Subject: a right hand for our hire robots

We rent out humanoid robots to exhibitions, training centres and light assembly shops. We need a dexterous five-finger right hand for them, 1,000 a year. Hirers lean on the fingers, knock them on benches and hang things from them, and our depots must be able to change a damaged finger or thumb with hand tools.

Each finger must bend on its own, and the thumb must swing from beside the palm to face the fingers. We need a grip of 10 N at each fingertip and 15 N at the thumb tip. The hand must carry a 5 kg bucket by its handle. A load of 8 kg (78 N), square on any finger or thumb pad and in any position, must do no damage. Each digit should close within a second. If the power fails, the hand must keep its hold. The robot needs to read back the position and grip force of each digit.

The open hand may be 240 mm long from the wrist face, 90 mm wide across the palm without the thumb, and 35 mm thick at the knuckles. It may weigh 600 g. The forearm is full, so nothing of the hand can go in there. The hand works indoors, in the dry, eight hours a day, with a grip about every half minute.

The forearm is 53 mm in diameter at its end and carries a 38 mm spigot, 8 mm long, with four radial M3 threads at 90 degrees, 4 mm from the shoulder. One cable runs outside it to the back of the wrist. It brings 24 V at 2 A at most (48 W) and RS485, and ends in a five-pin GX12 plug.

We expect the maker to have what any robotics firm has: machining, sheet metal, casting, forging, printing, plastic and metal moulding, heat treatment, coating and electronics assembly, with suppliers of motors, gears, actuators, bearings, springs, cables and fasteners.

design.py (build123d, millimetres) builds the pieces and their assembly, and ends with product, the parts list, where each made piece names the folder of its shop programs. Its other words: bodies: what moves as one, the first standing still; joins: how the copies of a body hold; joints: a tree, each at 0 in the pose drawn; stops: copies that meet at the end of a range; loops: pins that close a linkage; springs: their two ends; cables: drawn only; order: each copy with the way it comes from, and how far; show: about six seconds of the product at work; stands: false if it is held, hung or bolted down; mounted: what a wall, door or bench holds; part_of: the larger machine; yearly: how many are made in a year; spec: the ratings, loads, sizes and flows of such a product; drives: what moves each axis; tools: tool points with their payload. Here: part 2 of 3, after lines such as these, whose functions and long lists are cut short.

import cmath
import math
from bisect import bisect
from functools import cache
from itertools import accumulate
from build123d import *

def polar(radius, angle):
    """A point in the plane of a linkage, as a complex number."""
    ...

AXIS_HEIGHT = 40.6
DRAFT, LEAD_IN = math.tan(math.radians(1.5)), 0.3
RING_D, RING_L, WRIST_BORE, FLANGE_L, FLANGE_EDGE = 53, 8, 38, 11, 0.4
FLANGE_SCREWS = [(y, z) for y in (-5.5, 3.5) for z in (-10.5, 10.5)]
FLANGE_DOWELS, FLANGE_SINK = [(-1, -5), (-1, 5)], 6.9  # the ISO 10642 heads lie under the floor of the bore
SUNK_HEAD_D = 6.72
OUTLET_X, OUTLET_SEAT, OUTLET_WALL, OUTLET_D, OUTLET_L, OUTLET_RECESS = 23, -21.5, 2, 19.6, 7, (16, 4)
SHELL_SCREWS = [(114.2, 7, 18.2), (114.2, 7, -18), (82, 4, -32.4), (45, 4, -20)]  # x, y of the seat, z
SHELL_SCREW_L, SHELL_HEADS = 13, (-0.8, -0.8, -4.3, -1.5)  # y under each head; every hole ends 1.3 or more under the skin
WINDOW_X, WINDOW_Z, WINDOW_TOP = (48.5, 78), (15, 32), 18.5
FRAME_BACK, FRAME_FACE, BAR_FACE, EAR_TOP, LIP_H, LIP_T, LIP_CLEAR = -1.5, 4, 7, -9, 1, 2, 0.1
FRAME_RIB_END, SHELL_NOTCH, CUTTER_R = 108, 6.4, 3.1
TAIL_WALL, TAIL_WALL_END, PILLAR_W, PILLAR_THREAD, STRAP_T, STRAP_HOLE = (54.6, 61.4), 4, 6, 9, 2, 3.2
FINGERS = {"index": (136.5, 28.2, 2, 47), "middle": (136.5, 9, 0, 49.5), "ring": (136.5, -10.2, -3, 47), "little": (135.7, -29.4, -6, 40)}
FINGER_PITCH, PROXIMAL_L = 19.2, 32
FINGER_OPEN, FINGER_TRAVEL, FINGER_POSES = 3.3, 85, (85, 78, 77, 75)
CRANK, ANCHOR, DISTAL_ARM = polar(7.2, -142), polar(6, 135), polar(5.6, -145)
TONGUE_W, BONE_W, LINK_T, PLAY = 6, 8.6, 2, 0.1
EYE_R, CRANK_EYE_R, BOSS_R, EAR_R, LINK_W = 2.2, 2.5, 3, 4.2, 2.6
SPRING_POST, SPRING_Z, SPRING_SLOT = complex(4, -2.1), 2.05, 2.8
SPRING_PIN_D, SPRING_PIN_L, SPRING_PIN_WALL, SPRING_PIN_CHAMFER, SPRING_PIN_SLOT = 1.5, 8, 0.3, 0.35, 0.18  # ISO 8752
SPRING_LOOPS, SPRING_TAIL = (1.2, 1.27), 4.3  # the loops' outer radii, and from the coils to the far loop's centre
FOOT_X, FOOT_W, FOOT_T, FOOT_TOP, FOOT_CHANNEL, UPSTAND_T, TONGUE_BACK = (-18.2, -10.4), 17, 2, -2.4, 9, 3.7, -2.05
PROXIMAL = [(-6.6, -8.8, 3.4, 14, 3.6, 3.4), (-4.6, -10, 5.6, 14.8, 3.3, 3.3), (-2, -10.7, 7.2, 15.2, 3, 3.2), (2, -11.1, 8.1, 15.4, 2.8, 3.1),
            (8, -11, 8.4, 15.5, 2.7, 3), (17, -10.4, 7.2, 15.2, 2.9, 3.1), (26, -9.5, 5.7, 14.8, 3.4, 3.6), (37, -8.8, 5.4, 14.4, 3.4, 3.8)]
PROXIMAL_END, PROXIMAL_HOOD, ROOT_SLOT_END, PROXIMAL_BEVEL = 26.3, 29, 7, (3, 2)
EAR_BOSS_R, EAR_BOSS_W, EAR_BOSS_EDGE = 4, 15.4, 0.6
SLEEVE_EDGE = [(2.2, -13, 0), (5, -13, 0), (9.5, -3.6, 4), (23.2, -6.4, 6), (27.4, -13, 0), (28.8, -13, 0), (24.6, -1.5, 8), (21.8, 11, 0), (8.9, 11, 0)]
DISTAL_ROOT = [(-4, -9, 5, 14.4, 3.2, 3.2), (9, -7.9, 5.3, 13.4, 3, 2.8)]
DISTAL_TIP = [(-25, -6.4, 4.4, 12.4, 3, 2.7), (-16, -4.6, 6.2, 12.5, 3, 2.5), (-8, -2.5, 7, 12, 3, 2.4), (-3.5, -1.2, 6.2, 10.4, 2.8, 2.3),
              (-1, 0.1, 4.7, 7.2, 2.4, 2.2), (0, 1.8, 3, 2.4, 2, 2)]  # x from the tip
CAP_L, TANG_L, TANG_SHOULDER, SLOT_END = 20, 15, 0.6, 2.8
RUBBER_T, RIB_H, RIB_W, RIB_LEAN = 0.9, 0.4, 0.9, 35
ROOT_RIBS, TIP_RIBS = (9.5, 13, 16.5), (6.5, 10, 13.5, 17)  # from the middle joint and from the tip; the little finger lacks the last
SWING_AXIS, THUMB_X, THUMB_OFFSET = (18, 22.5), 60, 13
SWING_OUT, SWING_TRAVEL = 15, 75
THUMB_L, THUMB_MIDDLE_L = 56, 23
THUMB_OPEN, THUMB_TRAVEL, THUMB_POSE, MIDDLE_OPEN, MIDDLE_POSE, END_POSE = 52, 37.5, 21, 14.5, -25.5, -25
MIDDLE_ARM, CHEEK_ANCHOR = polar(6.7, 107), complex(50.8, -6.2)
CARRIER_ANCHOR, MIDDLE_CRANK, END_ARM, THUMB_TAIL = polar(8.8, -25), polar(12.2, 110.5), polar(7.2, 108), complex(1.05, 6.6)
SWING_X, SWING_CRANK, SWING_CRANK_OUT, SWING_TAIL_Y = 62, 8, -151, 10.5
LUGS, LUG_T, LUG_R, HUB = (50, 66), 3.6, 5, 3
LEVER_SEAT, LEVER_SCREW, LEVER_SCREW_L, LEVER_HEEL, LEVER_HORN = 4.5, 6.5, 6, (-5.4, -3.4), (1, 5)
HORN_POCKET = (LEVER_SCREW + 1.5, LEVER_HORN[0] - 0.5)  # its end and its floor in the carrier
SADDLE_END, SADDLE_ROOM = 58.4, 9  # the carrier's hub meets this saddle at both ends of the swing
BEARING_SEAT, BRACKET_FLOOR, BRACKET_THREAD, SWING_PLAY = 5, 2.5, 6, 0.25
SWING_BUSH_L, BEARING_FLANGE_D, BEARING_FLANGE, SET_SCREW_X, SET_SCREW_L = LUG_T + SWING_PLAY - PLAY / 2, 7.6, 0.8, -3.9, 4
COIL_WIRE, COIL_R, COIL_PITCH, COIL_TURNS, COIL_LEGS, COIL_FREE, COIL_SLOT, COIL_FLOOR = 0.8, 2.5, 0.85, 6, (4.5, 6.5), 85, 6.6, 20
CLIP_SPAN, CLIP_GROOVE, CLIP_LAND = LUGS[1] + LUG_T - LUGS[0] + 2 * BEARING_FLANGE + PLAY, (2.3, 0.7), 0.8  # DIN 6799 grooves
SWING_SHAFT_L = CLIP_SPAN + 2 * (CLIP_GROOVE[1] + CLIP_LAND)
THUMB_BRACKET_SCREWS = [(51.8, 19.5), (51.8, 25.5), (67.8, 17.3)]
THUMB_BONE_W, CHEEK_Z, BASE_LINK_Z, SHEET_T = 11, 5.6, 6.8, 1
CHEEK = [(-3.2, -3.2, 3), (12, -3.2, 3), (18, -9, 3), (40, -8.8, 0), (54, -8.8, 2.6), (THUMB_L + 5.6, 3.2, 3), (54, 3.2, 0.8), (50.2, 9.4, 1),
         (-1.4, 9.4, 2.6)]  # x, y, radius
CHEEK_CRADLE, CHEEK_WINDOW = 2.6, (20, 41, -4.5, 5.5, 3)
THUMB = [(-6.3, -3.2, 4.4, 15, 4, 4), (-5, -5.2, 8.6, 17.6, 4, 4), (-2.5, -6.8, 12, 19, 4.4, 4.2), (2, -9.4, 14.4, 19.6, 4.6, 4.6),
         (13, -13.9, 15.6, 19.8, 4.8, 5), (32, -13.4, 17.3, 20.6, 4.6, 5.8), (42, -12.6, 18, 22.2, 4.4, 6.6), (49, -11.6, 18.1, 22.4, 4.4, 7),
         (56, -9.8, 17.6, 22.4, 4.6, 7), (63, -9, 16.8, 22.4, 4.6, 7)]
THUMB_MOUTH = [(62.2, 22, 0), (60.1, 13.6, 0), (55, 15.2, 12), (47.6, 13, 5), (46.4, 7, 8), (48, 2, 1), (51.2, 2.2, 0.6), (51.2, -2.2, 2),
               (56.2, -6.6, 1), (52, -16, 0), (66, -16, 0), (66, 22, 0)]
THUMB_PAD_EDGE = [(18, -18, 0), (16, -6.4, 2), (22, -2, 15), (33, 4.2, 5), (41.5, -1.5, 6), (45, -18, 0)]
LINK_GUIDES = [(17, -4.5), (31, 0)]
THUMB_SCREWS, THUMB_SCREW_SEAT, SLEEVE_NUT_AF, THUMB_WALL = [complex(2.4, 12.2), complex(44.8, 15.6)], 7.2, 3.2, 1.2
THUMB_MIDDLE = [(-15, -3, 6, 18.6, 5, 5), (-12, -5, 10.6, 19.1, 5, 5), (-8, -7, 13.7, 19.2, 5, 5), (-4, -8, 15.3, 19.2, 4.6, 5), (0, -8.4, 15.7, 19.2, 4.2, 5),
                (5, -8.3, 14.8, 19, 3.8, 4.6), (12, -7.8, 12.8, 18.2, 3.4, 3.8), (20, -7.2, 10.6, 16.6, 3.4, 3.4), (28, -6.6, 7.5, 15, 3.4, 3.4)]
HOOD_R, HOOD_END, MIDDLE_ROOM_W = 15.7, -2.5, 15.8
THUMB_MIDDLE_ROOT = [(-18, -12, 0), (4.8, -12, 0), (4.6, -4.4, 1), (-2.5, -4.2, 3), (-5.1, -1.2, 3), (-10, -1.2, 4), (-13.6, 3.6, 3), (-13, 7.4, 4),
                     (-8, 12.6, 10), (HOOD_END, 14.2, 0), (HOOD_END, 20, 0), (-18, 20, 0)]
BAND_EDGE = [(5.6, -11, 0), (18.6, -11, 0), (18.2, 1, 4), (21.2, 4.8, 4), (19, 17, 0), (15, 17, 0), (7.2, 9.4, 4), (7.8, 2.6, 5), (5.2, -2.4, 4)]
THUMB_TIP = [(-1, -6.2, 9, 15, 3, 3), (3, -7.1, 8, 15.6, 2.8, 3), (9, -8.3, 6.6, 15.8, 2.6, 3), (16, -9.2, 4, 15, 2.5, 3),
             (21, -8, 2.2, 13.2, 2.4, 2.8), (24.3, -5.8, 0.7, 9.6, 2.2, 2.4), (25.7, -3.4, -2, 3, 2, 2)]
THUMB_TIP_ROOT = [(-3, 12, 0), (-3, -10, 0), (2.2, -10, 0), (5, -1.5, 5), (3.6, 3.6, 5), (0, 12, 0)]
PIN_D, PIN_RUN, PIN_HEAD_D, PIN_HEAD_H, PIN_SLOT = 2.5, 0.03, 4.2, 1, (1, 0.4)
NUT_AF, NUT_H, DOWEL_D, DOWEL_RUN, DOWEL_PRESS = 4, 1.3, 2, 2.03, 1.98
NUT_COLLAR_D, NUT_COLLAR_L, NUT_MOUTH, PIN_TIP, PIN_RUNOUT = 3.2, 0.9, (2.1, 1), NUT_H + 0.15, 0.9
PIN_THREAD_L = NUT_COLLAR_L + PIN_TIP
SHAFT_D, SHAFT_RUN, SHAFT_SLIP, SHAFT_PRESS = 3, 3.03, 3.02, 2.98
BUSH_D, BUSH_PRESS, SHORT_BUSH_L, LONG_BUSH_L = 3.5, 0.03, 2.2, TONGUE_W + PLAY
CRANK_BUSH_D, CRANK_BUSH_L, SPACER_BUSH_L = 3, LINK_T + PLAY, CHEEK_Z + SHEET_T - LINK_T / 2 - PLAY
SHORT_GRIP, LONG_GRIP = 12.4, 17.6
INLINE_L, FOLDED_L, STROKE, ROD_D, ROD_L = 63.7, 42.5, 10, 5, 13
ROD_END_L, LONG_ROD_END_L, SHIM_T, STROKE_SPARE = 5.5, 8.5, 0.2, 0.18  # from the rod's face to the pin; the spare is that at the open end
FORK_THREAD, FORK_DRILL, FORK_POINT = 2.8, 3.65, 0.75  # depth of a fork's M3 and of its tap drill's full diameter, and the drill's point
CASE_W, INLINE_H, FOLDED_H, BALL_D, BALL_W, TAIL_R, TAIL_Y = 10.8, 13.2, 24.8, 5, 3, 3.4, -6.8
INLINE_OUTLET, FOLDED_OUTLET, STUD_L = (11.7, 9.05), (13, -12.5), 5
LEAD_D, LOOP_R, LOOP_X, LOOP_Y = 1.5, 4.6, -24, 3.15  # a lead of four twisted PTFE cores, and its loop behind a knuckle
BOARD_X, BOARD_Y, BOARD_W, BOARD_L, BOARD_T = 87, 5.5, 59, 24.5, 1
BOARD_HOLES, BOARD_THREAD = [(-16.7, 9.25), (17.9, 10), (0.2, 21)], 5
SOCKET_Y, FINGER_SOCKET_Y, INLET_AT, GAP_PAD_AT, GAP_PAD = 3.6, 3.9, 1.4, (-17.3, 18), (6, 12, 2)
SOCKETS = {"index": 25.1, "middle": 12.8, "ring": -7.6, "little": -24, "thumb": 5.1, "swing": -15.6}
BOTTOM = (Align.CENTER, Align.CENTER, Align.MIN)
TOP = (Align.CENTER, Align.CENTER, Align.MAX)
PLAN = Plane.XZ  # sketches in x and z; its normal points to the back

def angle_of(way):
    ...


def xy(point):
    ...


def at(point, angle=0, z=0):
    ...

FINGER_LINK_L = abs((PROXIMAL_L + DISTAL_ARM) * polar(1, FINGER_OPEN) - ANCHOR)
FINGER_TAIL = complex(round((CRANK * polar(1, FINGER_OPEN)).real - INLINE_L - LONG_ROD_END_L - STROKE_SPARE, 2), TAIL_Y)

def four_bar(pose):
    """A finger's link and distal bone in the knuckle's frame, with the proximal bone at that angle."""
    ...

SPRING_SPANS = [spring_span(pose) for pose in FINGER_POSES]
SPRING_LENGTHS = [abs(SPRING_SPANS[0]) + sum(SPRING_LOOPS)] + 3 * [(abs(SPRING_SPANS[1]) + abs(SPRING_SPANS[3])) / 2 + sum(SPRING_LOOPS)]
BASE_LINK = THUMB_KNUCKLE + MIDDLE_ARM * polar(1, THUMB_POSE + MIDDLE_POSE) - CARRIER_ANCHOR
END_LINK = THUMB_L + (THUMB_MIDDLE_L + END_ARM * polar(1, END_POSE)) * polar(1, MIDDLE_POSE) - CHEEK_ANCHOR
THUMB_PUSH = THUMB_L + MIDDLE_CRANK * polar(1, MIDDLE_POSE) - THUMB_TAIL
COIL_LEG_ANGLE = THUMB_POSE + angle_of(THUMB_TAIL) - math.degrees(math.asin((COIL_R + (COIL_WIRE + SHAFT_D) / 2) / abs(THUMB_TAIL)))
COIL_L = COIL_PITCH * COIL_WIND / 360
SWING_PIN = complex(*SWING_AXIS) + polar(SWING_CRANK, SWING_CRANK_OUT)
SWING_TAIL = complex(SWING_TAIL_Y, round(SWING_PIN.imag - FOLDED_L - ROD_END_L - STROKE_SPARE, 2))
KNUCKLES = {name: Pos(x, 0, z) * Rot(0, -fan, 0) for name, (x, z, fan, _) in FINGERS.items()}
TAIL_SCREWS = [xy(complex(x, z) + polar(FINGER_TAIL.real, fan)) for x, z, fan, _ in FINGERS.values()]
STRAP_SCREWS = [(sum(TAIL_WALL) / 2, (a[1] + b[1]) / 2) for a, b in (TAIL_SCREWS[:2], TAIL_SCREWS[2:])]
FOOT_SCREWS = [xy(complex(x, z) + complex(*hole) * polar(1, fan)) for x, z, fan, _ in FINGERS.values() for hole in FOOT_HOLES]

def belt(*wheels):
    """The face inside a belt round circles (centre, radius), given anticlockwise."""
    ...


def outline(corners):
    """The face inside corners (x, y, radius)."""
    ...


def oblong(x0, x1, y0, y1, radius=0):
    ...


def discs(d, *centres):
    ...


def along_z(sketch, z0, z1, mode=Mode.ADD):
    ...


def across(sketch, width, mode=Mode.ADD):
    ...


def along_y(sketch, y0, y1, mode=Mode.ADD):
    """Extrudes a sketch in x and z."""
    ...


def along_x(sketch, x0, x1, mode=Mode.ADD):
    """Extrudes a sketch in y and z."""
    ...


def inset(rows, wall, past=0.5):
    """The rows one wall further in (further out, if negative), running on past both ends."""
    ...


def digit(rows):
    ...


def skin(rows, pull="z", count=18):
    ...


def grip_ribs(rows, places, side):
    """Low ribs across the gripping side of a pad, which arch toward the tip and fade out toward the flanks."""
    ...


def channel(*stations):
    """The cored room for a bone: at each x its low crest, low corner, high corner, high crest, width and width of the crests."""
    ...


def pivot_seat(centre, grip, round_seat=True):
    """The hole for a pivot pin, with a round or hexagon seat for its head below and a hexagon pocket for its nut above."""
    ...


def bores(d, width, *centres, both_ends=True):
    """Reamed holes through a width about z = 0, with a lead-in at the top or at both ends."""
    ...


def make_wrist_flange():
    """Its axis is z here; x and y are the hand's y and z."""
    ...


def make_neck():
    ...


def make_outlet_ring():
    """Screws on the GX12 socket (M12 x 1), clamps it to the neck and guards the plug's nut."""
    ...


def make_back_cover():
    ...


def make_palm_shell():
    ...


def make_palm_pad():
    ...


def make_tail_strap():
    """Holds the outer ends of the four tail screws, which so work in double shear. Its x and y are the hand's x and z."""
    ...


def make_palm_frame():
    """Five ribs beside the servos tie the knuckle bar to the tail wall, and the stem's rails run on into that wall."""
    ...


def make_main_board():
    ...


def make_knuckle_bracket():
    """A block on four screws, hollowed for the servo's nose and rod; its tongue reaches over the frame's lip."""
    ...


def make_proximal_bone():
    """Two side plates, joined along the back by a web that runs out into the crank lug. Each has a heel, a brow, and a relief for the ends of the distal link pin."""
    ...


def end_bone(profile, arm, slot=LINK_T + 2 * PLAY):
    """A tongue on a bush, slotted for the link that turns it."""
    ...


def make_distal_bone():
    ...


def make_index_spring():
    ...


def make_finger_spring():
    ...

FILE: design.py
def link(length, thickness, holes=(DOWEL_RUN, DOWEL_RUN), knee=None):
    """A coupling link with an eye at each end; a knee takes it round a pivot."""
    way = [0j, knee, complex(length)] if knee else [0j, complex(length)]
    with BuildPart() as bar:
        with BuildSketch() as shape:
            for a, b in zip(way, way[1:]):
                add(belt((a, LINK_W / 2), (b, LINK_W / 2)))
            add(discs(2 * EYE_R, way[0], way[-1]))
            fillet([v for v in shape.vertices() if 0 < v.X < length and abs(v.Y) > 0.5 and min(v.X, length - v.X) < EYE_R], 1.5)
        extrude(amount=thickness)
        for x, d in zip((0, length), holes):
            with Locations((x, 0)):
                Hole(d / 2)
    return bar.part


def make_finger_link():
    return link(FINGER_LINK_L, LINK_T)


def rod_end_blank(length):
    """A fork; the origin is its pin, and the rod's face lies that length toward -x, behind the shim."""
    floor = -CRANK_EYE_R - 0.3
    with BuildPart() as fork:
        across(oblong(SHIM_T - length, 0, -ROD_D / 2, ROD_D / 2), TONGUE_W)
        Cylinder(ROD_D / 2, TONGUE_W)
        across(outline([(floor - 0.5, -3, 0), (3, -3, 0), (3, 3, 0), (floor - 0.5, 3, 0), (floor, 1.55, 0), (floor, -1.55, 0)]), LINK_T + 2 * PLAY, Mode.SUBTRACT)
    return fork.part


def rod_end(length):
    with BuildPart() as fork:
        add(rod_end_blank(length))
        add(bores(DOWEL_PRESS, TONGUE_W, 0j, both_ends=False), mode=Mode.SUBTRACT)
        with BuildSketch():  # M3, with the tap drill's point
            hole = (0, 0), (FORK_DRILL + FORK_POINT, 0), (FORK_DRILL, 1.25), (FORK_THREAD, 1.25), (FORK_THREAD, 1.5), (0, 1.5)
            Polygon([(x + SHIM_T - length, r) for x, r in hole], align=None)
        revolve(axis=Axis.X, mode=Mode.SUBTRACT)
    return fork.part


def make_rod_end():
    return rod_end(ROD_END_L)


def make_long_rod_end():
    return rod_end(LONG_ROD_END_L)


def rubber_bed(edge, rows):
    """All that lies inside a pad's edge, seen from the side, and outside the shell under the pad."""
    with BuildPart() as bed:
        across(outline(edge), 30)
        add(skin(rows), mode=Mode.SUBTRACT)
    return bed.part


@cache
def sleeve_bed():
    return rubber_bed(SLEEVE_EDGE, inset(digit(PROXIMAL), RUBBER_T))


def proximal_cores():
    """The room that is drawn out at the root, and the one between the ears, which bevels the shell's edge on the palm side."""
    width, bevel, sill = BONE_W + 2 * PLAY, PROXIMAL_END - PROXIMAL_BEVEL[0], EAR_R + 0.2
    with BuildPart() as root:
        add(channel((-8, -8.05, -7.7, 12, 13, width + 0.64, 6), (ROOT_SLOT_END, -7.87, -7.1, 12, 13, width + 0.38, 4.2)))
        add(channel((ROOT_SLOT_END, -7.87, -7, 3.2, 6.5, width + 0.38, 4), (PROXIMAL_END, -7.65, -6.75, 2.85, 3.4, width, 3.4)))
    with BuildPart() as tip:
        across(outline([(PROXIMAL_HOOD, -14, 0), (40, -14, 0), (40, 14, 0), (bevel, 14, 0), (bevel, sill + PROXIMAL_BEVEL[1], 0), (PROXIMAL_END, sill, 0),
                        (PROXIMAL_END, 0, 0), (PROXIMAL_HOOD, 0, 0)]), 24)
        across(belt((complex(PROXIMAL_L), EAR_R), (complex(20), EAR_R + 0.2)), 24, Mode.SUBTRACT)
        add(channel((PROXIMAL_END, -7.65, -6.75, 12, 13, width, 6), (40, -7.85, -6.95, 12, 13, width + 0.28, 6)))
    return root.part, tip.part


def make_proximal_shell():
    with BuildPart() as bosses:  # round the middle joint's pin
        with Locations((PROXIMAL_L, 0, BONE_W / 2)):
            Cone(EAR_BOSS_R, EAR_BOSS_R - 0.15, (EAR_BOSS_W - BONE_W) / 2, align=BOTTOM)
        fillet(bosses.edges().sort_by(Axis.Z)[-1], EAR_BOSS_EDGE)
        mirror(about=Plane.XY)
    with BuildPart() as shell:
        add(skin(digit(PROXIMAL)))
        add(sleeve_bed(), mode=Mode.SUBTRACT)
        add(bosses.part)
        add(proximal_cores(), mode=Mode.SUBTRACT)
        add([pivot_seat(complex(x), SHORT_GRIP) for x in (0, PROXIMAL_L)], mode=Mode.SUBTRACT)
    return shell.part


def make_finger_sleeve():
    with BuildPart() as sleeve:
        add(skin(digit(PROXIMAL)))
        add(grip_ribs(digit(PROXIMAL), (12, 16, 20), 1))
        add(sleeve_bed(), mode=Mode.INTERSECT)
    return sleeve.part


def distal_rows(length):
    return digit(DISTAL_ROOT + [(length + x, *rest) for x, *rest in DISTAL_TIP])


def distal_core_rows(length):
    """The shell under the tip pad, which ends in a blunt nose."""
    return inset(distal_rows(length)[:-2], RUBBER_T + 0.1, past=0)


@cache
def tip_bed(length):
    cap = length - CAP_L
    return rubber_bed([(2.6, 12, 0), (11, -2.2, 7), (cap - 1, -2.2, 1.5), (cap + 1.5, -12, 0), (60, -12, 0), (60, 12, 0)], distal_core_rows(length))


def distal_core(length):
    """The notch for the ears and the socket for the bone, drawn out together at the root. The tang's nose stops on two shoulders."""
    floor, throat = (TANG_L, -4.4, -3.7, 1, 1.6), TONGUE_W - 2 * TANG_SHOULDER
    width, notch = BONE_W + 2 * PLAY, EAR_R + 0.35
    back = PROXIMAL_HOOD - PROXIMAL_L + 0.3
    with BuildPart() as core:
        across(outline([(-9, -14, 0), (back, -14, 0), (back, -notch - 0.15, 0), (notch, -notch + 0.05, notch - 0.1),
                        (notch + 0.5, 12, 0), (-9, 12, 0)]), 24)
        across(oblong(-9, back + 1.6, -14, 0), width - 1)
        add(channel((-9, -7.3, -6.2, 3.9, 4.2, width + 0.3, 4.4), (notch - 0.8, -6.4, -5.1, 3, 3.4, width, 4)))
        add(channel((0, -6.2, -5.1, 3, 3.4, TONGUE_W + 0.54, 3.6), (*floor, TONGUE_W + 2 * PLAY, 3.2)))
        add(channel((*floor, throat, 3.2), (length - 17, -2.2, -1.6, 0.5, 1.2, throat - 0.35, 2.6)))
    return core.part


def distal_shell(length):
    with BuildPart() as shell:
        add(skin(distal_rows(length), count=28))
        add(tip_bed(length), mode=Mode.SUBTRACT)
        add(distal_core(length), mode=Mode.SUBTRACT)
        for side in (1, -1):  # cores out the nose, under the tip pad
            extrude(belt((complex(length - 14.2, 1.5), 1.6), (complex(length - 8, 2.3), 1.4)), 7, dir=(0, 0, side), taper=-1.5, mode=Mode.SUBTRACT)
    return shell.part


def tip_pad(length):
    places = [*ROOT_RIBS, *(length - x for x in TIP_RIBS if x < 0.4 * length)]
    with BuildPart() as pad:
        add(skin(distal_rows(length), count=28))
        add(grip_ribs(distal_rows(length), places, 1))
        add(tip_bed(length), mode=Mode.INTERSECT)
    return pad.part


def make_distal_shell():
    return distal_shell(FINGERS["index"][3])


def make_long_distal_shell():
    return distal_shell(FINGERS["middle"][3])


def make_short_distal_shell():
    return distal_shell(FINGERS["little"][3])


def make_finger_tip():
    return tip_pad(FINGERS["index"][3])


def make_long_finger_tip():
    return tip_pad(FINGERS["middle"][3])


def make_short_finger_tip():
    return tip_pad(FINGERS["little"][3])


# ---------------------------------------------------------------- thumb

def make_thumb_bracket():
    y, z = SWING_AXIS
    length, toe = LUGS[1] + LUG_T - LUGS[0], WINDOW_Z[0] + 0.3
    seats = bores(BEARING_SEAT, length, 0j)
    with BuildPart() as bracket:
        with BuildSketch(Plane.YZ.offset(LUGS[0])):
            add(outline([(FRAME_FACE, toe, 0), (11, toe, 0), (y, z - LUG_R, 0), (y, z + LUG_R, 0), (FRAME_FACE, z + LUG_R, 0)]))
            add(discs(2 * LUG_R, SWING_AXIS))
        extrude(amount=length)
        along_x(oblong(FRAME_FACE + BRACKET_FLOOR, 30, 10, 30), SADDLE_END, LUGS[1], Mode.SUBTRACT)
        along_x(oblong(y - HUB, 30, 10, 30), LUGS[0] + LUG_T, LUGS[1], Mode.SUBTRACT)  # the saddle's top stops the thumb across the palm
        with BuildSketch(Plane(Pos(0, y, z) * Rot(-SWING_OUT, 0, 0)).offset(-HUB)):  # and its flank stops it swung out
            add(outline([(LUGS[0] + LUG_T, -SADDLE_ROOM, CUTTER_R), (LUGS[1] - 1, -SADDLE_ROOM, 0), (LUGS[1] - 1, 5, 0), (LUGS[0] + LUG_T, 5, 0)]))
        extrude(amount=15, mode=Mode.SUBTRACT)
        with Locations(Plane((LUGS[0] + length / 2, y, z), z_dir=(1, 0, 0))):
            add(seats, mode=Mode.SUBTRACT)
        along_y(discs(2, *THUMB_BRACKET_SCREWS), FRAME_FACE, FRAME_FACE + BRACKET_THREAD, Mode.SUBTRACT)
    return bracket.part


def make_thumb_carrier():
    x0, x1 = LUGS[0] + LUG_T + SWING_PLAY - THUMB_X, LUGS[1] - SWING_PLAY - THUMB_X
    axis, boss, lever, slot = -THUMB_OFFSET, 2 * SET_SCREW_X - x0, SWING_X - THUMB_X, LINK_T / 2 + PLAY
    waist = axis + LEVER_SEAT - 1
    with BuildPart() as carrier:
        across(belt((0j, BOSS_R), (complex(x0 + 1, axis + 5), 1), (complex(x1 - 3, axis + 6.6), 1), (CARRIER_ANCHOR, EYE_R + 0.1)), THUMB_BONE_W)
        across(oblong(x0, x1, axis - HUB, axis + 5), 2 * HUB)
        across(outline([(x0, axis - HUB, 0), (boss, axis - HUB, 0), (boss, waist, 1.6), (x1, waist, 0), (x1, axis + 6.1, 1.6), (CARRIER_ANCHOR.real, axis + 7.1, 0),
                        (0, axis + 9, 0), (x0, axis + 5, 0)]), THUMB_BONE_W)
        across(Rot(0, 0, COIL_FLOOR) * oblong(-12, 12, -COIL_R - COIL_WIRE / 2, 6), COIL_SLOT, Mode.SUBTRACT)
        across(oblong(lever - slot, lever + slot, axis - 5, axis + LEVER_SEAT), 12, Mode.SUBTRACT)  # for the swing lever
        along_z(belt((complex(lever, axis + LEVER_SEAT), slot), (complex(lever, axis + HORN_POCKET[0]), slot)), HORN_POCKET[1], 6, Mode.SUBTRACT)  # for its horn
        along_z(discs(2, (SET_SCREW_X, axis)), -THUMB_BONE_W / 2, 0, Mode.SUBTRACT)
        along_z(discs(2, (lever, axis + LEVER_SCREW)), -THUMB_BONE_W / 2, LEVER_HORN[0], Mode.SUBTRACT)
        add(bores(BUSH_D, THUMB_BONE_W, 0j), mode=Mode.SUBTRACT)
        add(bores(DOWEL_PRESS, THUMB_BONE_W, CARRIER_ANCHOR, both_ends=False), mode=Mode.SUBTRACT)
        add(Plane(((x0 + x1) / 2, axis, 0), z_dir=(1, 0, 0)) * bores(SHAFT_SLIP, x1 - x0, 0j, both_ends=False), mode=Mode.SUBTRACT)
    return carrier.part


def make_thumb_spring():
    """One leg lies on the floor of the carrier's slot, the other pushes the servo's tail pin."""
    with BuildPart() as spring:
        across(discs(2 * COIL_R + COIL_WIRE, 0j) - discs(2 * COIL_R - COIL_WIRE, 0j), COIL_L + COIL_WIRE)
        for angle, side, length in zip((COIL_FLOOR, COIL_LEG_ANGLE), (-1, 1), COIL_LEGS):
            with Locations(Rot(0, 0, angle) * Pos(0, side * COIL_R, side * COIL_L / 2) * Rot(0, 90, 0)):
                Cylinder(COIL_WIRE / 2 - 0.01, length, align=BOTTOM)
    return spring.part


def make_swing_lever():
    """A set screw on its horn forces its ground heel against the carrier and its bore against the shaft, so it has no play. Its crooked arm clears the rod."""
    pin, back = polar(SWING_CRANK, SWING_CRANK_OUT - (90 - SWING_OUT)), 0.2 - HUB
    (outer, inner), (face, rim), relief, crest = LEVER_HEEL, LEVER_HORN, LEVER_SEAT - 0.6, LEVER_SCREW + 1.2
    with BuildPart() as lever:
        with BuildSketch():
            add(outline([(back, -HUB, 2.5), (1, -HUB, 2), (2.8, outer, 0.6), (LEVER_SEAT, outer, 0), (LEVER_SEAT, inner, 0), (relief, inner + 0.8, 0.5),
                         (relief, face, 0.6), (crest, face, 0.3), (crest, rim, 2), (back, pin.imag + EYE_R, 6),
                         (pin.real - EYE_R, pin.imag + EYE_R, 2), (pin.real - EYE_R, pin.imag - EYE_R, 2), (back, pin.imag - EYE_R, 0.8)]))
            add(discs(SHAFT_SLIP, 0j), mode=Mode.SUBTRACT)
            add(discs(DOWEL_RUN, pin), mode=Mode.SUBTRACT)
        extrude(amount=LINK_T)
    return lever.part


def make_thumb_cheek():
    """Open, the thumb rests with the base links' pin in a cradle of each cheek, which takes a load on the pad past the servo."""
    arm = MIDDLE_ARM * polar(1, MIDDLE_OPEN)
    cradle = THUMB_L + arm + polar((CHEEK_CRADLE - PIN_D + PIN_RUN) / 2, angle_of(arm) - 90)
    with BuildPart() as cheek:
        with BuildSketch():
            add(outline(CHEEK))
            add([oblong(*CHEEK_WINDOW), discs(CHEEK_CRADLE, cradle)], mode=Mode.SUBTRACT)
            add(discs(PIN_D, 0j), mode=Mode.SUBTRACT)
            add(discs(BUSH_D, complex(THUMB_L), CHEEK_ANCHOR), mode=Mode.SUBTRACT)
            add(discs(SHAFT_PRESS, THUMB_TAIL), mode=Mode.SUBTRACT)
        extrude(amount=SHEET_T)
    return cheek.part


def make_thumb_base_link():
    """A grip pulls it; a load on the thumb's back pushes it."""
    far = complex(abs(BASE_LINK))
    with BuildPart() as bar:
        along_z(belt((0j, EYE_R), (far, EYE_R)), 0, SHEET_T)
        for centre, d in ((0j, DOWEL_RUN), (far, PIN_D)):
            with Locations(xy(centre)):
                Hole(d / 2)
    return bar.part


def make_thumb_end_link():
    return link(abs(END_LINK), LINK_T, (PIN_D, DOWEL_RUN), knee=complex(7.8, -1.1))


def thumb_root_opening():
    """Where the carrier, the base links and the lead enter the sleeve."""
    with BuildPart() as opening:
        for corners, depth in (([(-9, 2.7, 0), (-9, -18, 0), (5, -18, 0), (2, 1.5, 0)], THUMB_BONE_W / 2 + 0.5),
                               ([(-0.8, 1.5, 0), (-0.8, -18, 0), (12.5, -18, 0), (12.5, -9, 0), (2, 1.5, 0)], BASE_LINK_Z + SHEET_T + 0.4)):
            extrude(outline(corners), depth, taper=3.2)
        extrude(outline([(-0.8, -4.9, 0), (-2.3, -4.9, 0), (-2.3, -18, 0), (12.5, -18, 0), (12.5, -10.8, 0)]), 12, taper=3.2)  # bares the lever screw
        mirror(about=Plane.XY)
    return opening.part


@cache
def thumb_sleeve():
    with BuildPart() as bosses:
        for centre in (0j, CHEEK_ANCHOR):  # bear on the cheeks
            with Locations((*xy(centre), CHEEK_Z + SHEET_T)):
                Cone(2.9, 3.3, 5, align=BOTTOM)
        with Locations([(x, y, BASE_LINK_Z + SHEET_T + 0.2) for x, y in LINK_GUIDES]):  # with the cheek, these keep the base link from buckling
            Box(1, 7, 3, align=BOTTOM)
        with Locations([xy(centre) for centre in THUMB_SCREWS]):
            Cone(1.8, 2.05, 11, align=BOTTOM)
            with Locations((0, 0, CHEEK_Z)):
                Cone(2.65, 2.8, 6, align=BOTTOM)
        mirror(about=Plane.XY)
    with BuildPart() as sleeve:
        add(skin(digit(THUMB), count=26))
        add(blunt_end(THUMB[0][0]), mode=Mode.SUBTRACT)
        add(thumb_room() - bosses.part, mode=Mode.SUBTRACT)
        add(thumb_root_opening() - bosses.part, mode=Mode.SUBTRACT)
        across(outline(THUMB_MOUTH), 30, Mode.SUBTRACT)
        add([pivot_seat(centre, LONG_GRIP) for centre in (0j, CHEEK_ANCHOR)], mode=Mode.SUBTRACT)
    return sleeve.part


def blunt_end(x):
    """All that lies behind a flat end, with draft to both sides of the parting."""
    with BuildPart() as behind:
        along_y(outline([(x - 5, -12, 0), (x + 12 * DRAFT, -12, 0), (x + 0.02, 0, 0), (x + 12 * DRAFT, 12, 0), (x - 5, 12, 0)]), -20, 20)
    return behind.part


def thumb_room(wall=THUMB_WALL):
    return skin(inset(digit(THUMB), wall)[1:], count=24) - blunt_end(THUMB[1][0])


def make_outer_thumb_sleeve():
    with BuildPart() as half:
        add(thumb_sleeve())
        split(bisect_by=Plane.XY.offset(0.01), keep=Keep.TOP)
        with Locations([(*xy(centre), THUMB_SCREW_SEAT) for centre in THUMB_SCREWS]):
            Cone(0.9, 0.98, THUMB_SCREW_SEAT, align=TOP, mode=Mode.SUBTRACT)
            Cone(1.68, 1.76, 6, align=BOTTOM, mode=Mode.SUBTRACT)
    return half.part


def make_inner_thumb_sleeve():
    with BuildPart() as half:
        add(thumb_sleeve())
        split(bisect_by=Plane.XY.offset(-0.01), keep=Keep.BOTTOM)
        with Locations([(*xy(centre), -THUMB_SCREW_SEAT) for centre in THUMB_SCREWS]):
            Cone(0.98, 0.9, THUMB_SCREW_SEAT, align=BOTTOM, mode=Mode.SUBTRACT)
        with BuildSketch(Plane.XY.offset(-THUMB_SCREW_SEAT)), Locations([xy(centre) for centre in THUMB_SCREWS]):
            RegularPolygon((SLEEVE_NUT_AF + PLAY) / 2, 6, major_radius=False)
        extrude(amount=-6, taper=-1, mode=Mode.SUBTRACT)
    return half.part


def make_thumb_pad():
    rows = inset(digit(THUMB), -RUBBER_T)
    with BuildPart() as pad:
        add(skin(rows, count=24))
        add(grip_ribs(rows, (24, 28, 32, 36), -1))
        across(outline(THUMB_PAD_EDGE), 30, Mode.INTERSECT)
        add(skin(digit(THUMB), count=26), mode=Mode.SUBTRACT)
    return pad.part

@cache
def band_bed():
    return rubber_bed(BAND_EDGE, inset(digit(THUMB_MIDDLE), RUBBER_T)[2:])


def thumb_middle_cores():
    """The room that is drawn out toward the base, and the one between the ears."""
    width, joint, meet = BONE_W + 2 * PLAY, THUMB_MIDDLE_L, 18
    with BuildPart() as rear:
        across(outline(THUMB_MIDDLE_ROOT), 30)
        add(channel((-18, -12, -11, 19, 20, MIDDLE_ROOM_W + 0.3, 4), (HOOD_END, -12, -11, 19, 20, MIDDLE_ROOM_W, 4)))
        add(channel((HOOD_END, -6.6, -4.4, 11, 14, MIDDLE_ROOM_W, 9), (3, -6.5, -4.3, 9.6, 13.4, MIDDLE_ROOM_W - 0.12, 8),
                    (7, -6.1, -3.6, 8.6, 11.6, 13, 6), (meet, -4.6, -3.2, 6.4, 8.5, width, 4)))
        across(oblong(0, 7.9, -12, 0), LINK_T + 1.4)  # clears the end link
    with BuildPart() as front:
        across(outline([(joint - 1.2, -12, 0), (32, -12, 0), (32, 14, 0), (joint - 1.6, 14, 0), (joint + 3.2, 2, 0), (joint - 0.6, 0, 0)]), 30)
        across(belt((complex(joint), EAR_R), (complex(10), EAR_R + 0.2)), 30, Mode.SUBTRACT)
        add(channel((meet, -4.6, -3.2, 6.4, 8.5, width, 4), (32, -4.9, -4.5, 6.6, 8.7, width + 0.26, 4.4)))
        across(oblong(meet, 32, 5, 14), TONGUE_W + 0.4)  # lets the end bone's arm out
    return rear.part, front.part


def make_thumb_middle_shell():
    with BuildPart() as shell:
        add(skin(digit(THUMB_MIDDLE)))
        add(band_bed(), mode=Mode.SUBTRACT)
        add(thumb_middle_cores(), mode=Mode.SUBTRACT)
        add([pivot_seat(centre, LONG_GRIP, round_seat=False) for centre in (0j, MIDDLE_ARM)], mode=Mode.SUBTRACT)
        add(pivot_seat(complex(THUMB_MIDDLE_L), SHORT_GRIP, round_seat=False), mode=Mode.SUBTRACT)
    return shell.part


def make_thumb_band():
    with BuildPart() as band:
        add(skin(digit(THUMB_MIDDLE)))
        add(grip_ribs(digit(THUMB_MIDDLE), (8.5, 12, 15.5), -1))
        add(band_bed(), mode=Mode.INTERSECT)
    return band.part


def make_thumb_middle_bone():
    joint = complex(THUMB_MIDDLE_L)
    bridge = [(MIDDLE_ARM, EYE_R), (complex(3.5, 5.9), 1.8)]
    with BuildPart() as bone:
        plate = belt((0j, BOSS_R), (joint, 2.7), *bridge[::-1])
        along_z(plate, TONGUE_W / 2 + PLAY, THUMB_BONE_W / 2)
        along_z(oblong(4, 30, -10, 15), BONE_W / 2, THUMB_BONE_W, Mode.SUBTRACT)
        mirror(about=Plane.XY)
        across(belt(*bridge), TONGUE_W + 2 * PLAY)
        across(belt(*bridge, (MIDDLE_CRANK, CRANK_EYE_R)), LINK_T)
        add([bores(PIN_D, THUMB_BONE_W, 0j, MIDDLE_ARM), bores(PIN_D, BONE_W, joint)], mode=Mode.SUBTRACT)
        add(bores(CRANK_BUSH_D, LINK_T, MIDDLE_CRANK, both_ends=False), mode=Mode.SUBTRACT)
    return bone.part


def thumb_end_profile(grow=0):
    return belt((0j, BOSS_R - PLAY + grow), (complex(17.5, -1.2), 1.6 + grow), (END_ARM, EYE_R + grow))


def make_thumb_end_bone():
    return end_bone(thumb_end_profile(), END_ARM)


def make_thumb_tip():
    with BuildPart() as tip:
        add(skin(digit(THUMB_TIP), count=24))
        add(grip_ribs(digit(THUMB_TIP), (10, 13, 16, 19), -1))
        across(outline(THUMB_TIP_ROOT), 30, Mode.SUBTRACT)
        across(thumb_end_profile(0.03), TONGUE_W + 0.06, Mode.SUBTRACT)
    return tip.part


# ---------------------------------------------------------------- pins and bushes

def pivot_pin(grip):
    """The head's underside is at z = 0; the tip is threaded M2."""
    length = grip + PIN_TIP
    with BuildPart() as pin:
        Cylinder(PIN_HEAD_D / 2, PIN_HEAD_H, align=BOTTOM)
        Cylinder((PIN_D - PIN_RUN) / 2, length - PIN_THREAD_L, align=TOP)
        Cylinder(1, length, align=TOP)
        chamfer(pin.edges().group_by(Axis.Z)[0], 0.25)
        with Locations((0, 0, PIN_HEAD_H)):
            Box(PIN_HEAD_D, *PIN_SLOT, align=TOP, mode=Mode.SUBTRACT)
    return pin.part


def make_short_pivot_pin():
    return pivot_pin(SHORT_GRIP)


def make_long_pivot_pin():
    return pivot_pin(LONG_GRIP)


def make_pivot_nut():
    """Its collar passes through the shell and tightens on the pin's shoulder, so the joint is never pinched."""
    length = NUT_H + NUT_COLLAR_L
    with BuildPart() as part:
        add(nut(2, NUT_AF, NUT_H))
        along_z(discs(NUT_COLLAR_D, 0j) - discs(2, 0j), NUT_H, length)
        along_z(discs(NUT_MOUTH[0], 0j), length - NUT_MOUTH[1], length, Mode.SUBTRACT)  # clears the run-out of the pin's thread
    return part.part


def make_swing_shaft():
    """Slides out once its clips are off and its set screw is loose, which frees the thumb and then the palm shell."""
    with BuildPart() as shaft:
        Cylinder(SHAFT_D / 2, SWING_SHAFT_L / 2, align=BOTTOM)
        chamfer(shaft.edges().group_by(Axis.Z)[-1], 0.2)
        along_z(discs(2 * SHAFT_D, 0j) - discs(CLIP_GROOVE[0], 0j), CLIP_SPAN / 2, CLIP_SPAN / 2 + CLIP_GROOVE[1], Mode.SUBTRACT)
        mirror(about=Plane.XY)
    return shaft.part


def bush(length, seat=BUSH_D, bore=PIN_D):
    """The bore is reamed again after pressing."""
    with BuildPart() as sleeve:
        Cylinder((seat + BUSH_PRESS) / 2, length, align=BOTTOM)
        chamfer(sleeve.edges().group_by(Axis.Z)[-1], 0.2)
        Hole(bore / 2)
    return sleeve.part


def make_swing_bush():
    """Its end stands out of the lug and takes the carrier's thrust; its flange takes the clip's. With 78 N on the open thumb it bears 44 MPa."""
    with BuildPart() as sleeve:
        add(bush(SWING_BUSH_L, BEARING_SEAT, SHAFT_RUN))
        along_z(discs(BEARING_FLANGE_D, 0j) - discs(SHAFT_RUN, 0j), -BEARING_FLANGE, 0)
    return sleeve.part


def make_crank_bush():
    return bush(CRANK_BUSH_L, CRANK_BUSH_D, DOWEL_RUN)


def make_spacer_bush():
    """One in each cheek keeps the thumb's end link in the middle. Two more carry the base pivot, and meet in the carrier's slot as the spring's arbor."""
    return bush(SPACER_BUSH_L)


def make_long_bush():
    """Its ends stand out of the tongue and take the side thrust."""
    return bush(LONG_BUSH_L)


def make_short_bush():
    return bush(SHORT_BUSH_L)


# ---------------------------------------------------------------- bought parts

def servo_tail(eye_plane, cell):
    """The tail eye and the round force cell."""
    with BuildPart() as tail:
        extrude(eye_plane * belt((0j, TAIL_R), (complex(cell[0] + 1), 2)), 1.2, both=True)
        along_x(discs(9.6, 0j), *cell)
        with Locations(eye_plane):
            Sphere(BALL_D / 2 + 0.02, mode=Mode.SUBTRACT)
    return tail.part


def rod_way(length):
    """The rod's collar travels one stroke between the ends of this bore."""
    with BuildPart() as way:
        along_x(discs(ROD_D + 0.06, 0j), length - ROD_L, length)
        along_x(discs(ROD_D + 1.06, 0j), length - ROD_L - 0.05, length - ROD_L + 1.05 + STROKE)
    return way.part


def make_inline_servo_case():
    half, rear, step, front = CASE_W / 2, INLINE_L - 56.5, INLINE_L - 20, INLINE_L - 0.5
    body, nose = oblong(-half, INLINE_H - half, -half, half, 2.4), oblong(-4.4, 6.4, -4.2, 4.2, 1)
    with BuildPart() as case:
        add(servo_tail(PLAN, (4, rear)))
        along_x(body, rear, step)
        loft([Plane.YZ.offset(step) * body, Plane.YZ.offset(step + 2) * nose], ruled=True)
        along_x(nose, step + 2, front)
        for x in (rear + 10.5 + 1.9 * k for k in range(6)):  # cooling ribs
            along_x(body - oblong(0.5 - half, INLINE_H - half - 0.5, 0.5 - half, half - 0.5, 2), x, x + 0.8, Mode.SUBTRACT)
        for x in (rear + 6, step - 11):  # seams of the case
            along_x(body - oblong(0.2 - half, INLINE_H - half - 0.2, 0.2 - half, half - 0.2, 2.2), x, x + 0.3, Mode.SUBTRACT)
        along_x(nose - oblong(-4.2, 6.2, -4, 4, 0.8), front - 1.8, front - 1.5, Mode.SUBTRACT)  # seam of the end cap
        along_y(discs(4, (rear + 2.5, 0)), 0, INLINE_OUTLET[1] + LEAD_D / 2)  # the outlet, 0.8 high, with the lead's first bend
        along_x(discs(1.8, *((y, z) for y in (-3.2, 5.2) for z in (-3, 3))), front - 0.3, front, Mode.SUBTRACT)
        add(rod_way(INLINE_L), mode=Mode.SUBTRACT)
    return case.part


def make_folded_servo_case():
    half, front = CASE_W / 2, FOLDED_L - 0.5
    body = oblong(half - FOLDED_H, half, -half, half, 2.4)
    with BuildPart() as case:
        add(servo_tail(Plane.XY, (5.5, 11)))
        along_x(oblong(-half, half, -half, half, 2.4), 11, 14)
        along_x(body, 14, front)
        for x in (24 + 1.9 * k for k in range(6)):  # cooling ribs
            along_x(body - oblong(half - FOLDED_H + 0.5, half - 0.5, 0.5 - half, half - 0.5, 2), x, x + 0.8, Mode.SUBTRACT)
        along_x(discs(4, (FOLDED_OUTLET[1], 0)), FOLDED_OUTLET[0], 14)
        add(rod_way(FOLDED_L), mode=Mode.SUBTRACT)
    return case.part


def make_servo_rod():
    """The origin is its face, with an M3 thread 3 deep."""
    with BuildPart() as rod:
        along_x(discs(ROD_D, 0j), -ROD_L, 0)
        along_x(discs(ROD_D + 1, 0j), -ROD_L, 1 - ROD_L)
        along_x(discs(3, 0j), -3, 0, Mode.SUBTRACT)
    return rod.part


def make_rod_shim():
    with BuildPart() as shim:
        along_x(discs(ROD_D, 0j) - discs(3.05, 0j), 0, SHIM_T)
    return shim.part


def make_servo_ball():
    with BuildPart() as ball:
        Sphere(BALL_D / 2)
        Box(BALL_D, BALL_D, BALL_W, mode=Mode.INTERSECT)
        Hole(1.52)
    return ball.part


def make_socket_shell():
    """GX12 panel socket; the panel's back lies on z = 0."""
    with BuildPart() as shell:
        along_z(discs(12, 0j), -6.5, 9.5)
        along_z(discs(15, 0j), -2, 0)
        along_z(discs(9.6, 0j), 1, 9.5, Mode.SUBTRACT)
        along_z(oblong(-1.1, 1.1, 4.2, 5.4), 1, 9.5, Mode.SUBTRACT)
        along_z(discs(0.9, *(polar(2.7, 126 + 72 * k) for k in range(5))), -10, 7.5)
    return shell.part


def make_gap_pad():
    """Leads the heat of the converter and its catch diode into a rib of the frame, which squeezes it by a quarter."""
    with BuildPart() as pad:
        Box(*GAP_PAD, align=TOP)
    return pad.part


def board_socket(ways):
    with BuildPart() as socket:
        Box(1.2 * ways + 1.8, 4.5, 1.5, align=BOTTOM)
        along_z(oblong(-0.6 * ways - 0.2, 0.6 * ways + 0.2, -3, 1.5), 0.3, 2, Mode.SUBTRACT)
    return socket.part


def lead_plug(ways):
    with BuildPart() as plug:
        along_z(oblong(-0.6 * ways - 0.2, 0.6 * ways + 0.2, -3, 1.5), 0.3, 1.9)
    return plug.part


def screw(d, length, head_d, head_h, key=0, crown=0.2):
    """With a hexagon socket of that key, or else a cross recess."""
    with BuildPart() as part:
        Cylinder(head_d / 2, head_h, align=BOTTOM)
        fillet(part.edges().group_by(Axis.Z)[-1], crown)
        Cylinder(d / 2, length, align=TOP)
        with BuildSketch(Plane.XY.offset(head_h)):
            if key:
                RegularPolygon(key / 2, 6, major_radius=False)
            else:
                Rectangle(d, d / 4)
                Rectangle(d / 4, d)
        extrude(amount=-0.55 * head_h, mode=Mode.SUBTRACT)
    return part.part


def make_flange_screw():
    with BuildPart() as part:
        Cone(1.5, SUNK_HEAD_D / 2, (SUNK_HEAD_D - 3) / 2, align=TOP)
        Cylinder(1.5, 8, align=TOP)
        with BuildSketch():
            RegularPolygon(1, 6, major_radius=False)
        extrude(amount=-1.1, mode=Mode.SUBTRACT)
    return part.part


def set_screw(d, length, key):
    with BuildPart() as stud:
        Cylinder(d / 2, length, align=TOP)
        with BuildSketch():
            RegularPolygon(key / 2, 6, major_radius=False)
        extrude(amount=-1.5, mode=Mode.SUBTRACT)
    return stud.part


def nut(d, flats, height):
    with BuildPart() as part:
        with BuildSketch():
            RegularPolygon(flats / 2, 6, major_radius=False)
            Circle(d / 2, mode=Mode.SUBTRACT)
        extrude(amount=height)
    return part.part


def make_shaft_clip():
    with BuildPart() as clip:
        with BuildSketch():
            Circle(3)
            Circle(CLIP_GROOVE[0] / 2, mode=Mode.SUBTRACT)
            Polygon((0, -0.85), (3, -1.4), (3, 1.4), (0, 0.85), align=None, mode=Mode.SUBTRACT)
        extrude(amount=0.6)
    return clip.part


def make_spring_pin_pin():
    with BuildPart() as pin:
        with Locations((0, 0, -SPRING_PIN_L / 2)):
            Cylinder(SPRING_PIN_D / 2, SPRING_PIN_L)
            chamfer(pin.edges().filter_by(GeomType.CIRCLE), SPRING_PIN_CHAMFER, 0.5 * SPRING_PIN_WALL)
            Cylinder(SPRING_PIN_D / 2 - SPRING_PIN_WALL, SPRING_PIN_L, mode=Mode.SUBTRACT)
        with Locations((0, -SPRING_PIN_D / 2, -SPRING_PIN_L / 2)):
            Box(SPRING_PIN_SLOT, SPRING_PIN_D, SPRING_PIN_L, mode=Mode.SUBTRACT)
    return pin.part


def dowel(d, length):
    with BuildPart() as pin:
        Cylinder(d / 2, length, align=BOTTOM)
        chamfer(pin.edges().filter_by(GeomType.CIRCLE), d / 10)
    return pin.part


# ---------------------------------------------------------------- places in the pose

HAND = Pos(0, 0, AXIS_HEIGHT)
TO_BACK, TO_WRIST, TO_FINGERS, OVER = Rot(90, 0, 0), Rot(0, -90, 0), Rot(0, 90, 0), Rot(180, 0, 0)  # where a piece's z points
ROOTS = [HAND * place for place in KNUCKLES.values()]
PROXIMALS = [root * Rot(0, 0, pose) for root, pose in zip(ROOTS, FINGER_POSES)]
LINKS, DISTALS = ([root * four_bar(pose)[k] for root, pose in zip(ROOTS, FINGER_POSES)] for k in (0, 1))
ACROSS_PALM = HAND * Plane.YZ.location
SWING_PLANE = ACROSS_PALM * Pos(0, 0, SWING_X)
CARRIER = HAND * Pos(THUMB_X, *SWING_AXIS) * Rot(90 - SWING_OUT, 0, 0) * Pos(0, THUMB_OFFSET)
THUMB_BASE = CARRIER * Rot(0, 0, THUMB_POSE)
THUMB_SECOND = THUMB_BASE * at(THUMB_L, MIDDLE_POSE)
THUMB_END = THUMB_SECOND * at(THUMB_MIDDLE_L, END_POSE)
BOARD = HAND * Plane((BOARD_X, BOARD_Y, 0), x_dir=(0, 0, 1), z_dir=(0, 1, 0)).location
OUTLET = HAND * Pos(OUTLET_X, OUTLET_SEAT) * TO_BACK
BEARINGS = [HAND * Pos(LUGS[0], *SWING_AXIS) * TO_WRIST, HAND * Pos(LUGS[1] + LUG_T, *SWING_AXIS) * TO_FINGERS]
SWING_SHAFT = HAND * Pos((LUGS[0] + LUGS[1] + LUG_T) / 2, *SWING_AXIS)
SOCKET_SEATS = {name: (x, FINGER_SOCKET_Y, 180) if name in FINGERS else (x, SOCKET_Y, 0) for name, x in SOCKETS.items()}  # a finger's lead comes from the front
SERVO_SOCKETS = [BOARD * at(complex(x, y), turn) * Rot(0, 180, 0) for x, y, turn in SOCKET_SEATS.values()]
STRAP = HAND * Pos(0, TAIL_Y - BALL_W / 2) * TO_BACK
SPRINGS = [place * at(SPRING_POST + span, angle_of(span)) * side * Pos(SPRING_LOOPS[1] - length, 0, SPRING_Z) * TO_FINGERS
           for place, span, length in zip(PROXIMALS, SPRING_SPANS, SPRING_LENGTHS) for side in (Pos(), OVER)]

# The six servos: the plane that each works in, its tail and its crank pin
SERVOS = [(root, FINGER_TAIL, CRANK * polar(1, pose)) for root, pose in zip(ROOTS, FINGER_POSES)]
SERVOS += [(THUMB_BASE, THUMB_TAIL, THUMB_TAIL + THUMB_PUSH), (SWING_PLANE, SWING_TAIL, SWING_PIN)]
CASES = [plane * at(tail, angle_of(pin - tail)) for plane, tail, pin in SERVOS]
FORKS = [plane * at(pin, angle_of(pin - tail)) for plane, tail, pin in SERVOS]
FORK_LENGTHS = len(FINGERS) * [LONG_ROD_END_L] + 2 * [ROD_END_L]
RODS = [fork * Pos(-length, 0) for fork, length in zip(FORKS, FORK_LENGTHS)]
SWING_CASE = CASES[5] * Rot(90, 0, 0)
BALLS = [root * at(FINGER_TAIL) * TO_BACK for root in ROOTS] + [CASES[4], SWING_PLANE * at(SWING_TAIL) * Rot(0, 90, 0)]

TAIL_HEADS = [STRAP * Pos(x, z, STRAP_T) for x, z in TAIL_SCREWS] + [BALLS[5] * Pos(0, 0, BALL_W / 2)]
CRANK_EYES = [place * at(CRANK) for place in PROXIMALS] + [THUMB_SECOND * at(MIDDLE_CRANK)]

# Pivots, with z toward the pin's head
SHORT_PIVOTS = [place * Pos(x, 0) * OVER for x in (0, PROXIMAL_L) for place in PROXIMALS] + [THUMB_SECOND * Pos(THUMB_MIDDLE_L, 0) * OVER]
LONG_PIVOTS = [place * OVER for place in (THUMB_SECOND, THUMB_SECOND * at(MIDDLE_ARM), THUMB_BASE, THUMB_BASE * at(CHEEK_ANCHOR))]
NUTS = [place * Pos(0, 0, -grip / 2 - NUT_H) for places, grip in ((SHORT_PIVOTS, SHORT_GRIP), (LONG_PIVOTS, LONG_GRIP)) for place in places]
LINK_PINS = FORKS + [root * at(ANCHOR) for root in ROOTS] + [place * at(DISTAL_ARM) for place in DISTALS] + [THUMB_END * at(END_ARM)]

if __name__ == "__main__":
    bracket, proximal_bone, distal_bone, finger_link = make_knuckle_bracket(), make_proximal_bone(), make_distal_bone(), make_finger_link()
    proximal_shell, finger_sleeve, shell, tip = make_proximal_shell(), make_finger_sleeve(), make_distal_shell(), make_finger_tip()
    fork, long_fork, shim = make_rod_end(), make_long_rod_end(), make_rod_shim()
    cheek, base_link, long_bush, short_bush = make_thumb_cheek(), make_thumb_base_link(), make_long_bush(), make_short_bush()
    short_pin, long_pin, pivot_nut, stud = make_short_pivot_pin(), make_long_pivot_pin(), make_pivot_nut(), set_screw(3, STUD_L, 1.5)
    inline_case, folded_case, rod, ball = make_inline_servo_case(), make_folded_servo_case(), make_servo_rod(), make_servo_ball()
    assembly = Compound(children=[
        HAND * make_palm_frame(),  # Palm frame-1
        STRAP * make_tail_strap(),  # Tail strap-1
        ACROSS_PALM * make_wrist_flange(),  # Wrist flange-1
        HAND * make_neck(),  # Neck-1
        HAND * make_back_cover(),  # Back cover-1
        HAND * make_palm_shell(),  # Palm shell-1
        HAND * make_palm_pad(),  # Palm pad-1
        OUTLET * make_outlet_ring(),  # Outlet ring-1
        OUTLET * Pos(0, 0, -OUTLET_WALL) * make_socket_shell(),  # Wrist socket-1
        BOARD * make_main_board(),  # Main board-1
        BOARD * Pos(*GAP_PAD_AT) * make_gap_pad(),  # Gap pad-1
        *[place * board_socket(4) for place in SERVO_SOCKETS],  # Servo socket
        *[place * lead_plug(4) for place in SERVO_SOCKETS],  # Servo plug
        BOARD * Pos(INLET_AT, SOCKET_Y, BOARD_T) * board_socket(5),  # Inlet socket-1
        BOARD * Pos(INLET_AT, SOCKET_Y, BOARD_T) * lead_plug(5),  # Inlet plug-1
        *[place * inline_case for place in CASES[:4]],  # Finger servo
        *[place * rod for place in RODS[:4]],  # Finger servo rod
        *[place * ball for place in BALLS[:4]],  # Finger servo ball
        *[place * folded_case for place in (CASES[4], SWING_CASE)],  # Thumb servo
        *[place * rod for place in RODS[4:]],  # Thumb servo rod
        *[place * ball for place in BALLS[4:]],  # Thumb servo ball
        *[place * long_fork for place in FORKS[:4]],  # Long rod end
        *[place * fork for place in FORKS[4:]],  # Rod end
        *[place * shim for place in RODS],  # Rod shim
        *[place * Pos(STUD_L / 2, 0) * TO_FINGERS * stud for place in RODS],  # Rod stud
        *[root * bracket for root in ROOTS],  # Knuckle bracket
        *[place * proximal_bone for place in PROXIMALS],  # Proximal bone
        *[place * proximal_shell for place in PROXIMALS],  # Proximal shell
        *[place * finger_sleeve for place in PROXIMALS],  # Finger sleeve
        *[place * Pos(0, 0, -LINK_T / 2) * finger_link for place in LINKS],  # Finger link
        *[place * make_index_spring() for place in SPRINGS[:2]],  # Index spring
        *[place * make_finger_spring() for place in SPRINGS[2:]],  # Finger spring
        *[place * at(SPRING_POST, 90, SPRING_PIN_L / 2) * make_spring_pin_pin() for place in PROXIMALS],  # Spring post
        *[place * distal_bone for place in DISTALS],  # Distal bone
        *[place * shell for place in DISTALS[::2]],  # Distal shell
        DISTALS[1] * make_long_distal_shell(),  # Long distal shell-1
        DISTALS[3] * make_short_distal_shell(),  # Short distal shell-1
        *[place * tip for place in DISTALS[::2]],  # Finger tip
        DISTALS[1] * make_long_finger_tip(),  # Long finger tip-1
        DISTALS[3] * make_short_finger_tip(),  # Short finger tip-1
        HAND * make_thumb_bracket(),  # Thumb bracket-1
        *[place * OVER * make_swing_bush() for place in BEARINGS],  # Swing bush
        SWING_SHAFT * TO_FINGERS * make_swing_shaft(),  # Swing shaft-1
        *[SWING_SHAFT * end * at(0j, -90, CLIP_SPAN / 2) * make_shaft_clip() for end in (TO_WRIST, TO_FINGERS)],  # Shaft clip
        CARRIER * make_thumb_carrier(),  # Thumb carrier-1
        CARRIER * Pos(SET_SCREW_X, -THUMB_OFFSET, -SHAFT_D / 2 - SET_SCREW_L) * OVER * set_screw(2, SET_SCREW_L, 0.9),  # Shaft screw-1
        CARRIER * Pos(SWING_X - THUMB_X, LEVER_SCREW - THUMB_OFFSET, LEVER_HORN[0] - LEVER_SCREW_L) * OVER * set_screw(2, LEVER_SCREW_L, 0.9),  # Lever screw-1
        CARRIER * make_thumb_spring(),  # Thumb spring-1
        SWING_PLANE * at(complex(*SWING_AXIS), 90 - SWING_OUT, -LINK_T / 2) * make_swing_lever(),  # Swing lever-1
        *[THUMB_BASE * Pos(0, 0, z) * cheek for z in (CHEEK_Z, -CHEEK_Z - SHEET_T)],  # Thumb cheek
        *[CARRIER * at(CARRIER_ANCHOR, angle_of(BASE_LINK), z) * base_link for z in (BASE_LINK_Z, -BASE_LINK_Z - SHEET_T)],  # Thumb base link
        THUMB_BASE * at(CHEEK_ANCHOR, angle_of(END_LINK), -LINK_T / 2) * make_thumb_end_link(),  # Thumb end link-1
        THUMB_BASE * make_outer_thumb_sleeve(),  # Outer thumb sleeve-1
        THUMB_BASE * make_inner_thumb_sleeve(),  # Inner thumb sleeve-1
        THUMB_BASE * make_thumb_pad(),  # Thumb pad-1
        THUMB_SECOND * make_thumb_middle_bone(),  # Thumb middle bone-1
        THUMB_SECOND * make_thumb_middle_shell(),  # Thumb middle shell-1
        THUMB_SECOND * make_thumb_band(),  # Thumb band-1
        THUMB_END * make_thumb_end_bone(),  # Thumb end bone-1
        THUMB_END * make_thumb_tip(),  # Thumb tip-1
        *[place * Pos(0, 0, -LONG_BUSH_L / 2) * long_bush for place in ROOTS + DISTALS + [THUMB_END]],  # Long bush
        *[THUMB_SECOND * side * Pos(0, 0, -CHEEK_Z - SHORT_BUSH_L) * short_bush for side in (OVER, Pos())],  # Short bush
        *[THUMB_BASE * at(CHEEK_ANCHOR) * side * Pos(0, 0, -CHEEK_Z - SHEET_T) * make_spacer_bush() for side in (OVER, Pos())],  # Spacer bush
        *[CARRIER * side * Pos(0, 0, -THUMB_BONE_W / 2) * make_spacer_bush() for side in (OVER, Pos())],  # Spacer bush
        *[place * OVER * Pos(0, 0, -CRANK_BUSH_L / 2) * make_crank_bush() for place in CRANK_EYES],  # Crank bush
        *[place * Pos(0, 0, SHORT_GRIP / 2) * short_pin for place in SHORT_PIVOTS],  # Short pivot pin
        *[place * Pos(0, 0, LONG_GRIP / 2) * long_pin for place in LONG_PIVOTS],  # Long pivot pin
        *[place * pivot_nut for place in NUTS],  # Pivot nut
        *[place * Pos(0, 0, -TONGUE_W / 2) * dowel(DOWEL_D, TONGUE_W) for place in LINK_PINS],  # Link pin
        CARRIER * at(CARRIER_ANCHOR, z=-8) * dowel(DOWEL_D, 16),  # Anchor pin-1
        CASES[4] * Pos(0, 0, -8) * dowel(SHAFT_D, 16),  # Tail pin-1
        *[ACROSS_PALM * Pos(y, z, RING_L) * dowel(SHAFT_D, 8) for y, z in FLANGE_DOWELS],  # Flange dowel
        *[place * screw(3, 10, 5.7, 1.65, 2, 1.3) for place in TAIL_HEADS],  # Tail screw
        *[STRAP * Pos(x, z, STRAP_T) * screw(3, 10, 5.7, 1.65, 2, 1.3) for x, z in STRAP_SCREWS],  # Strap screw
        *[HAND * Pos(RING_L + (FLANGE_SINK - SUNK_HEAD_D) / 2, y, z) * TO_WRIST * make_flange_screw() for y, z in FLANGE_SCREWS],  # Flange screw
        *[HAND * Pos(x, FOOT_TOP, z) * TO_BACK * screw(2, 10, 3.8, 2, 1.5) for x, z in FOOT_SCREWS],  # Knuckle screw
        *[HAND * Pos(x, FRAME_BACK, z) * TO_BACK * screw(2, 10, 3.8, 2, 1.5) for x, z in THUMB_BRACKET_SCREWS[:2]],  # Bracket screw
        *[HAND * Pos(x, TAIL_Y + BALL_W / 2, z) * TO_BACK * screw(2, 14, 3.8, 2, 1.5) for x, z in THUMB_BRACKET_SCREWS[2:]],  # Long bracket screw
        *[BOARD * Pos(x, y, BOARD_T) * screw(2, 5, 3.8, 2, 1.5) for x, y in BOARD_HOLES],  # Board screw
        *[HAND * Pos(x, y, z) * TO_BACK * screw(2.2, SHELL_SCREW_L, 4.2, 1.8, 0, 0.9) for (x, _, z), y in zip(SHELL_SCREWS, SHELL_HEADS)],  # Shell screw
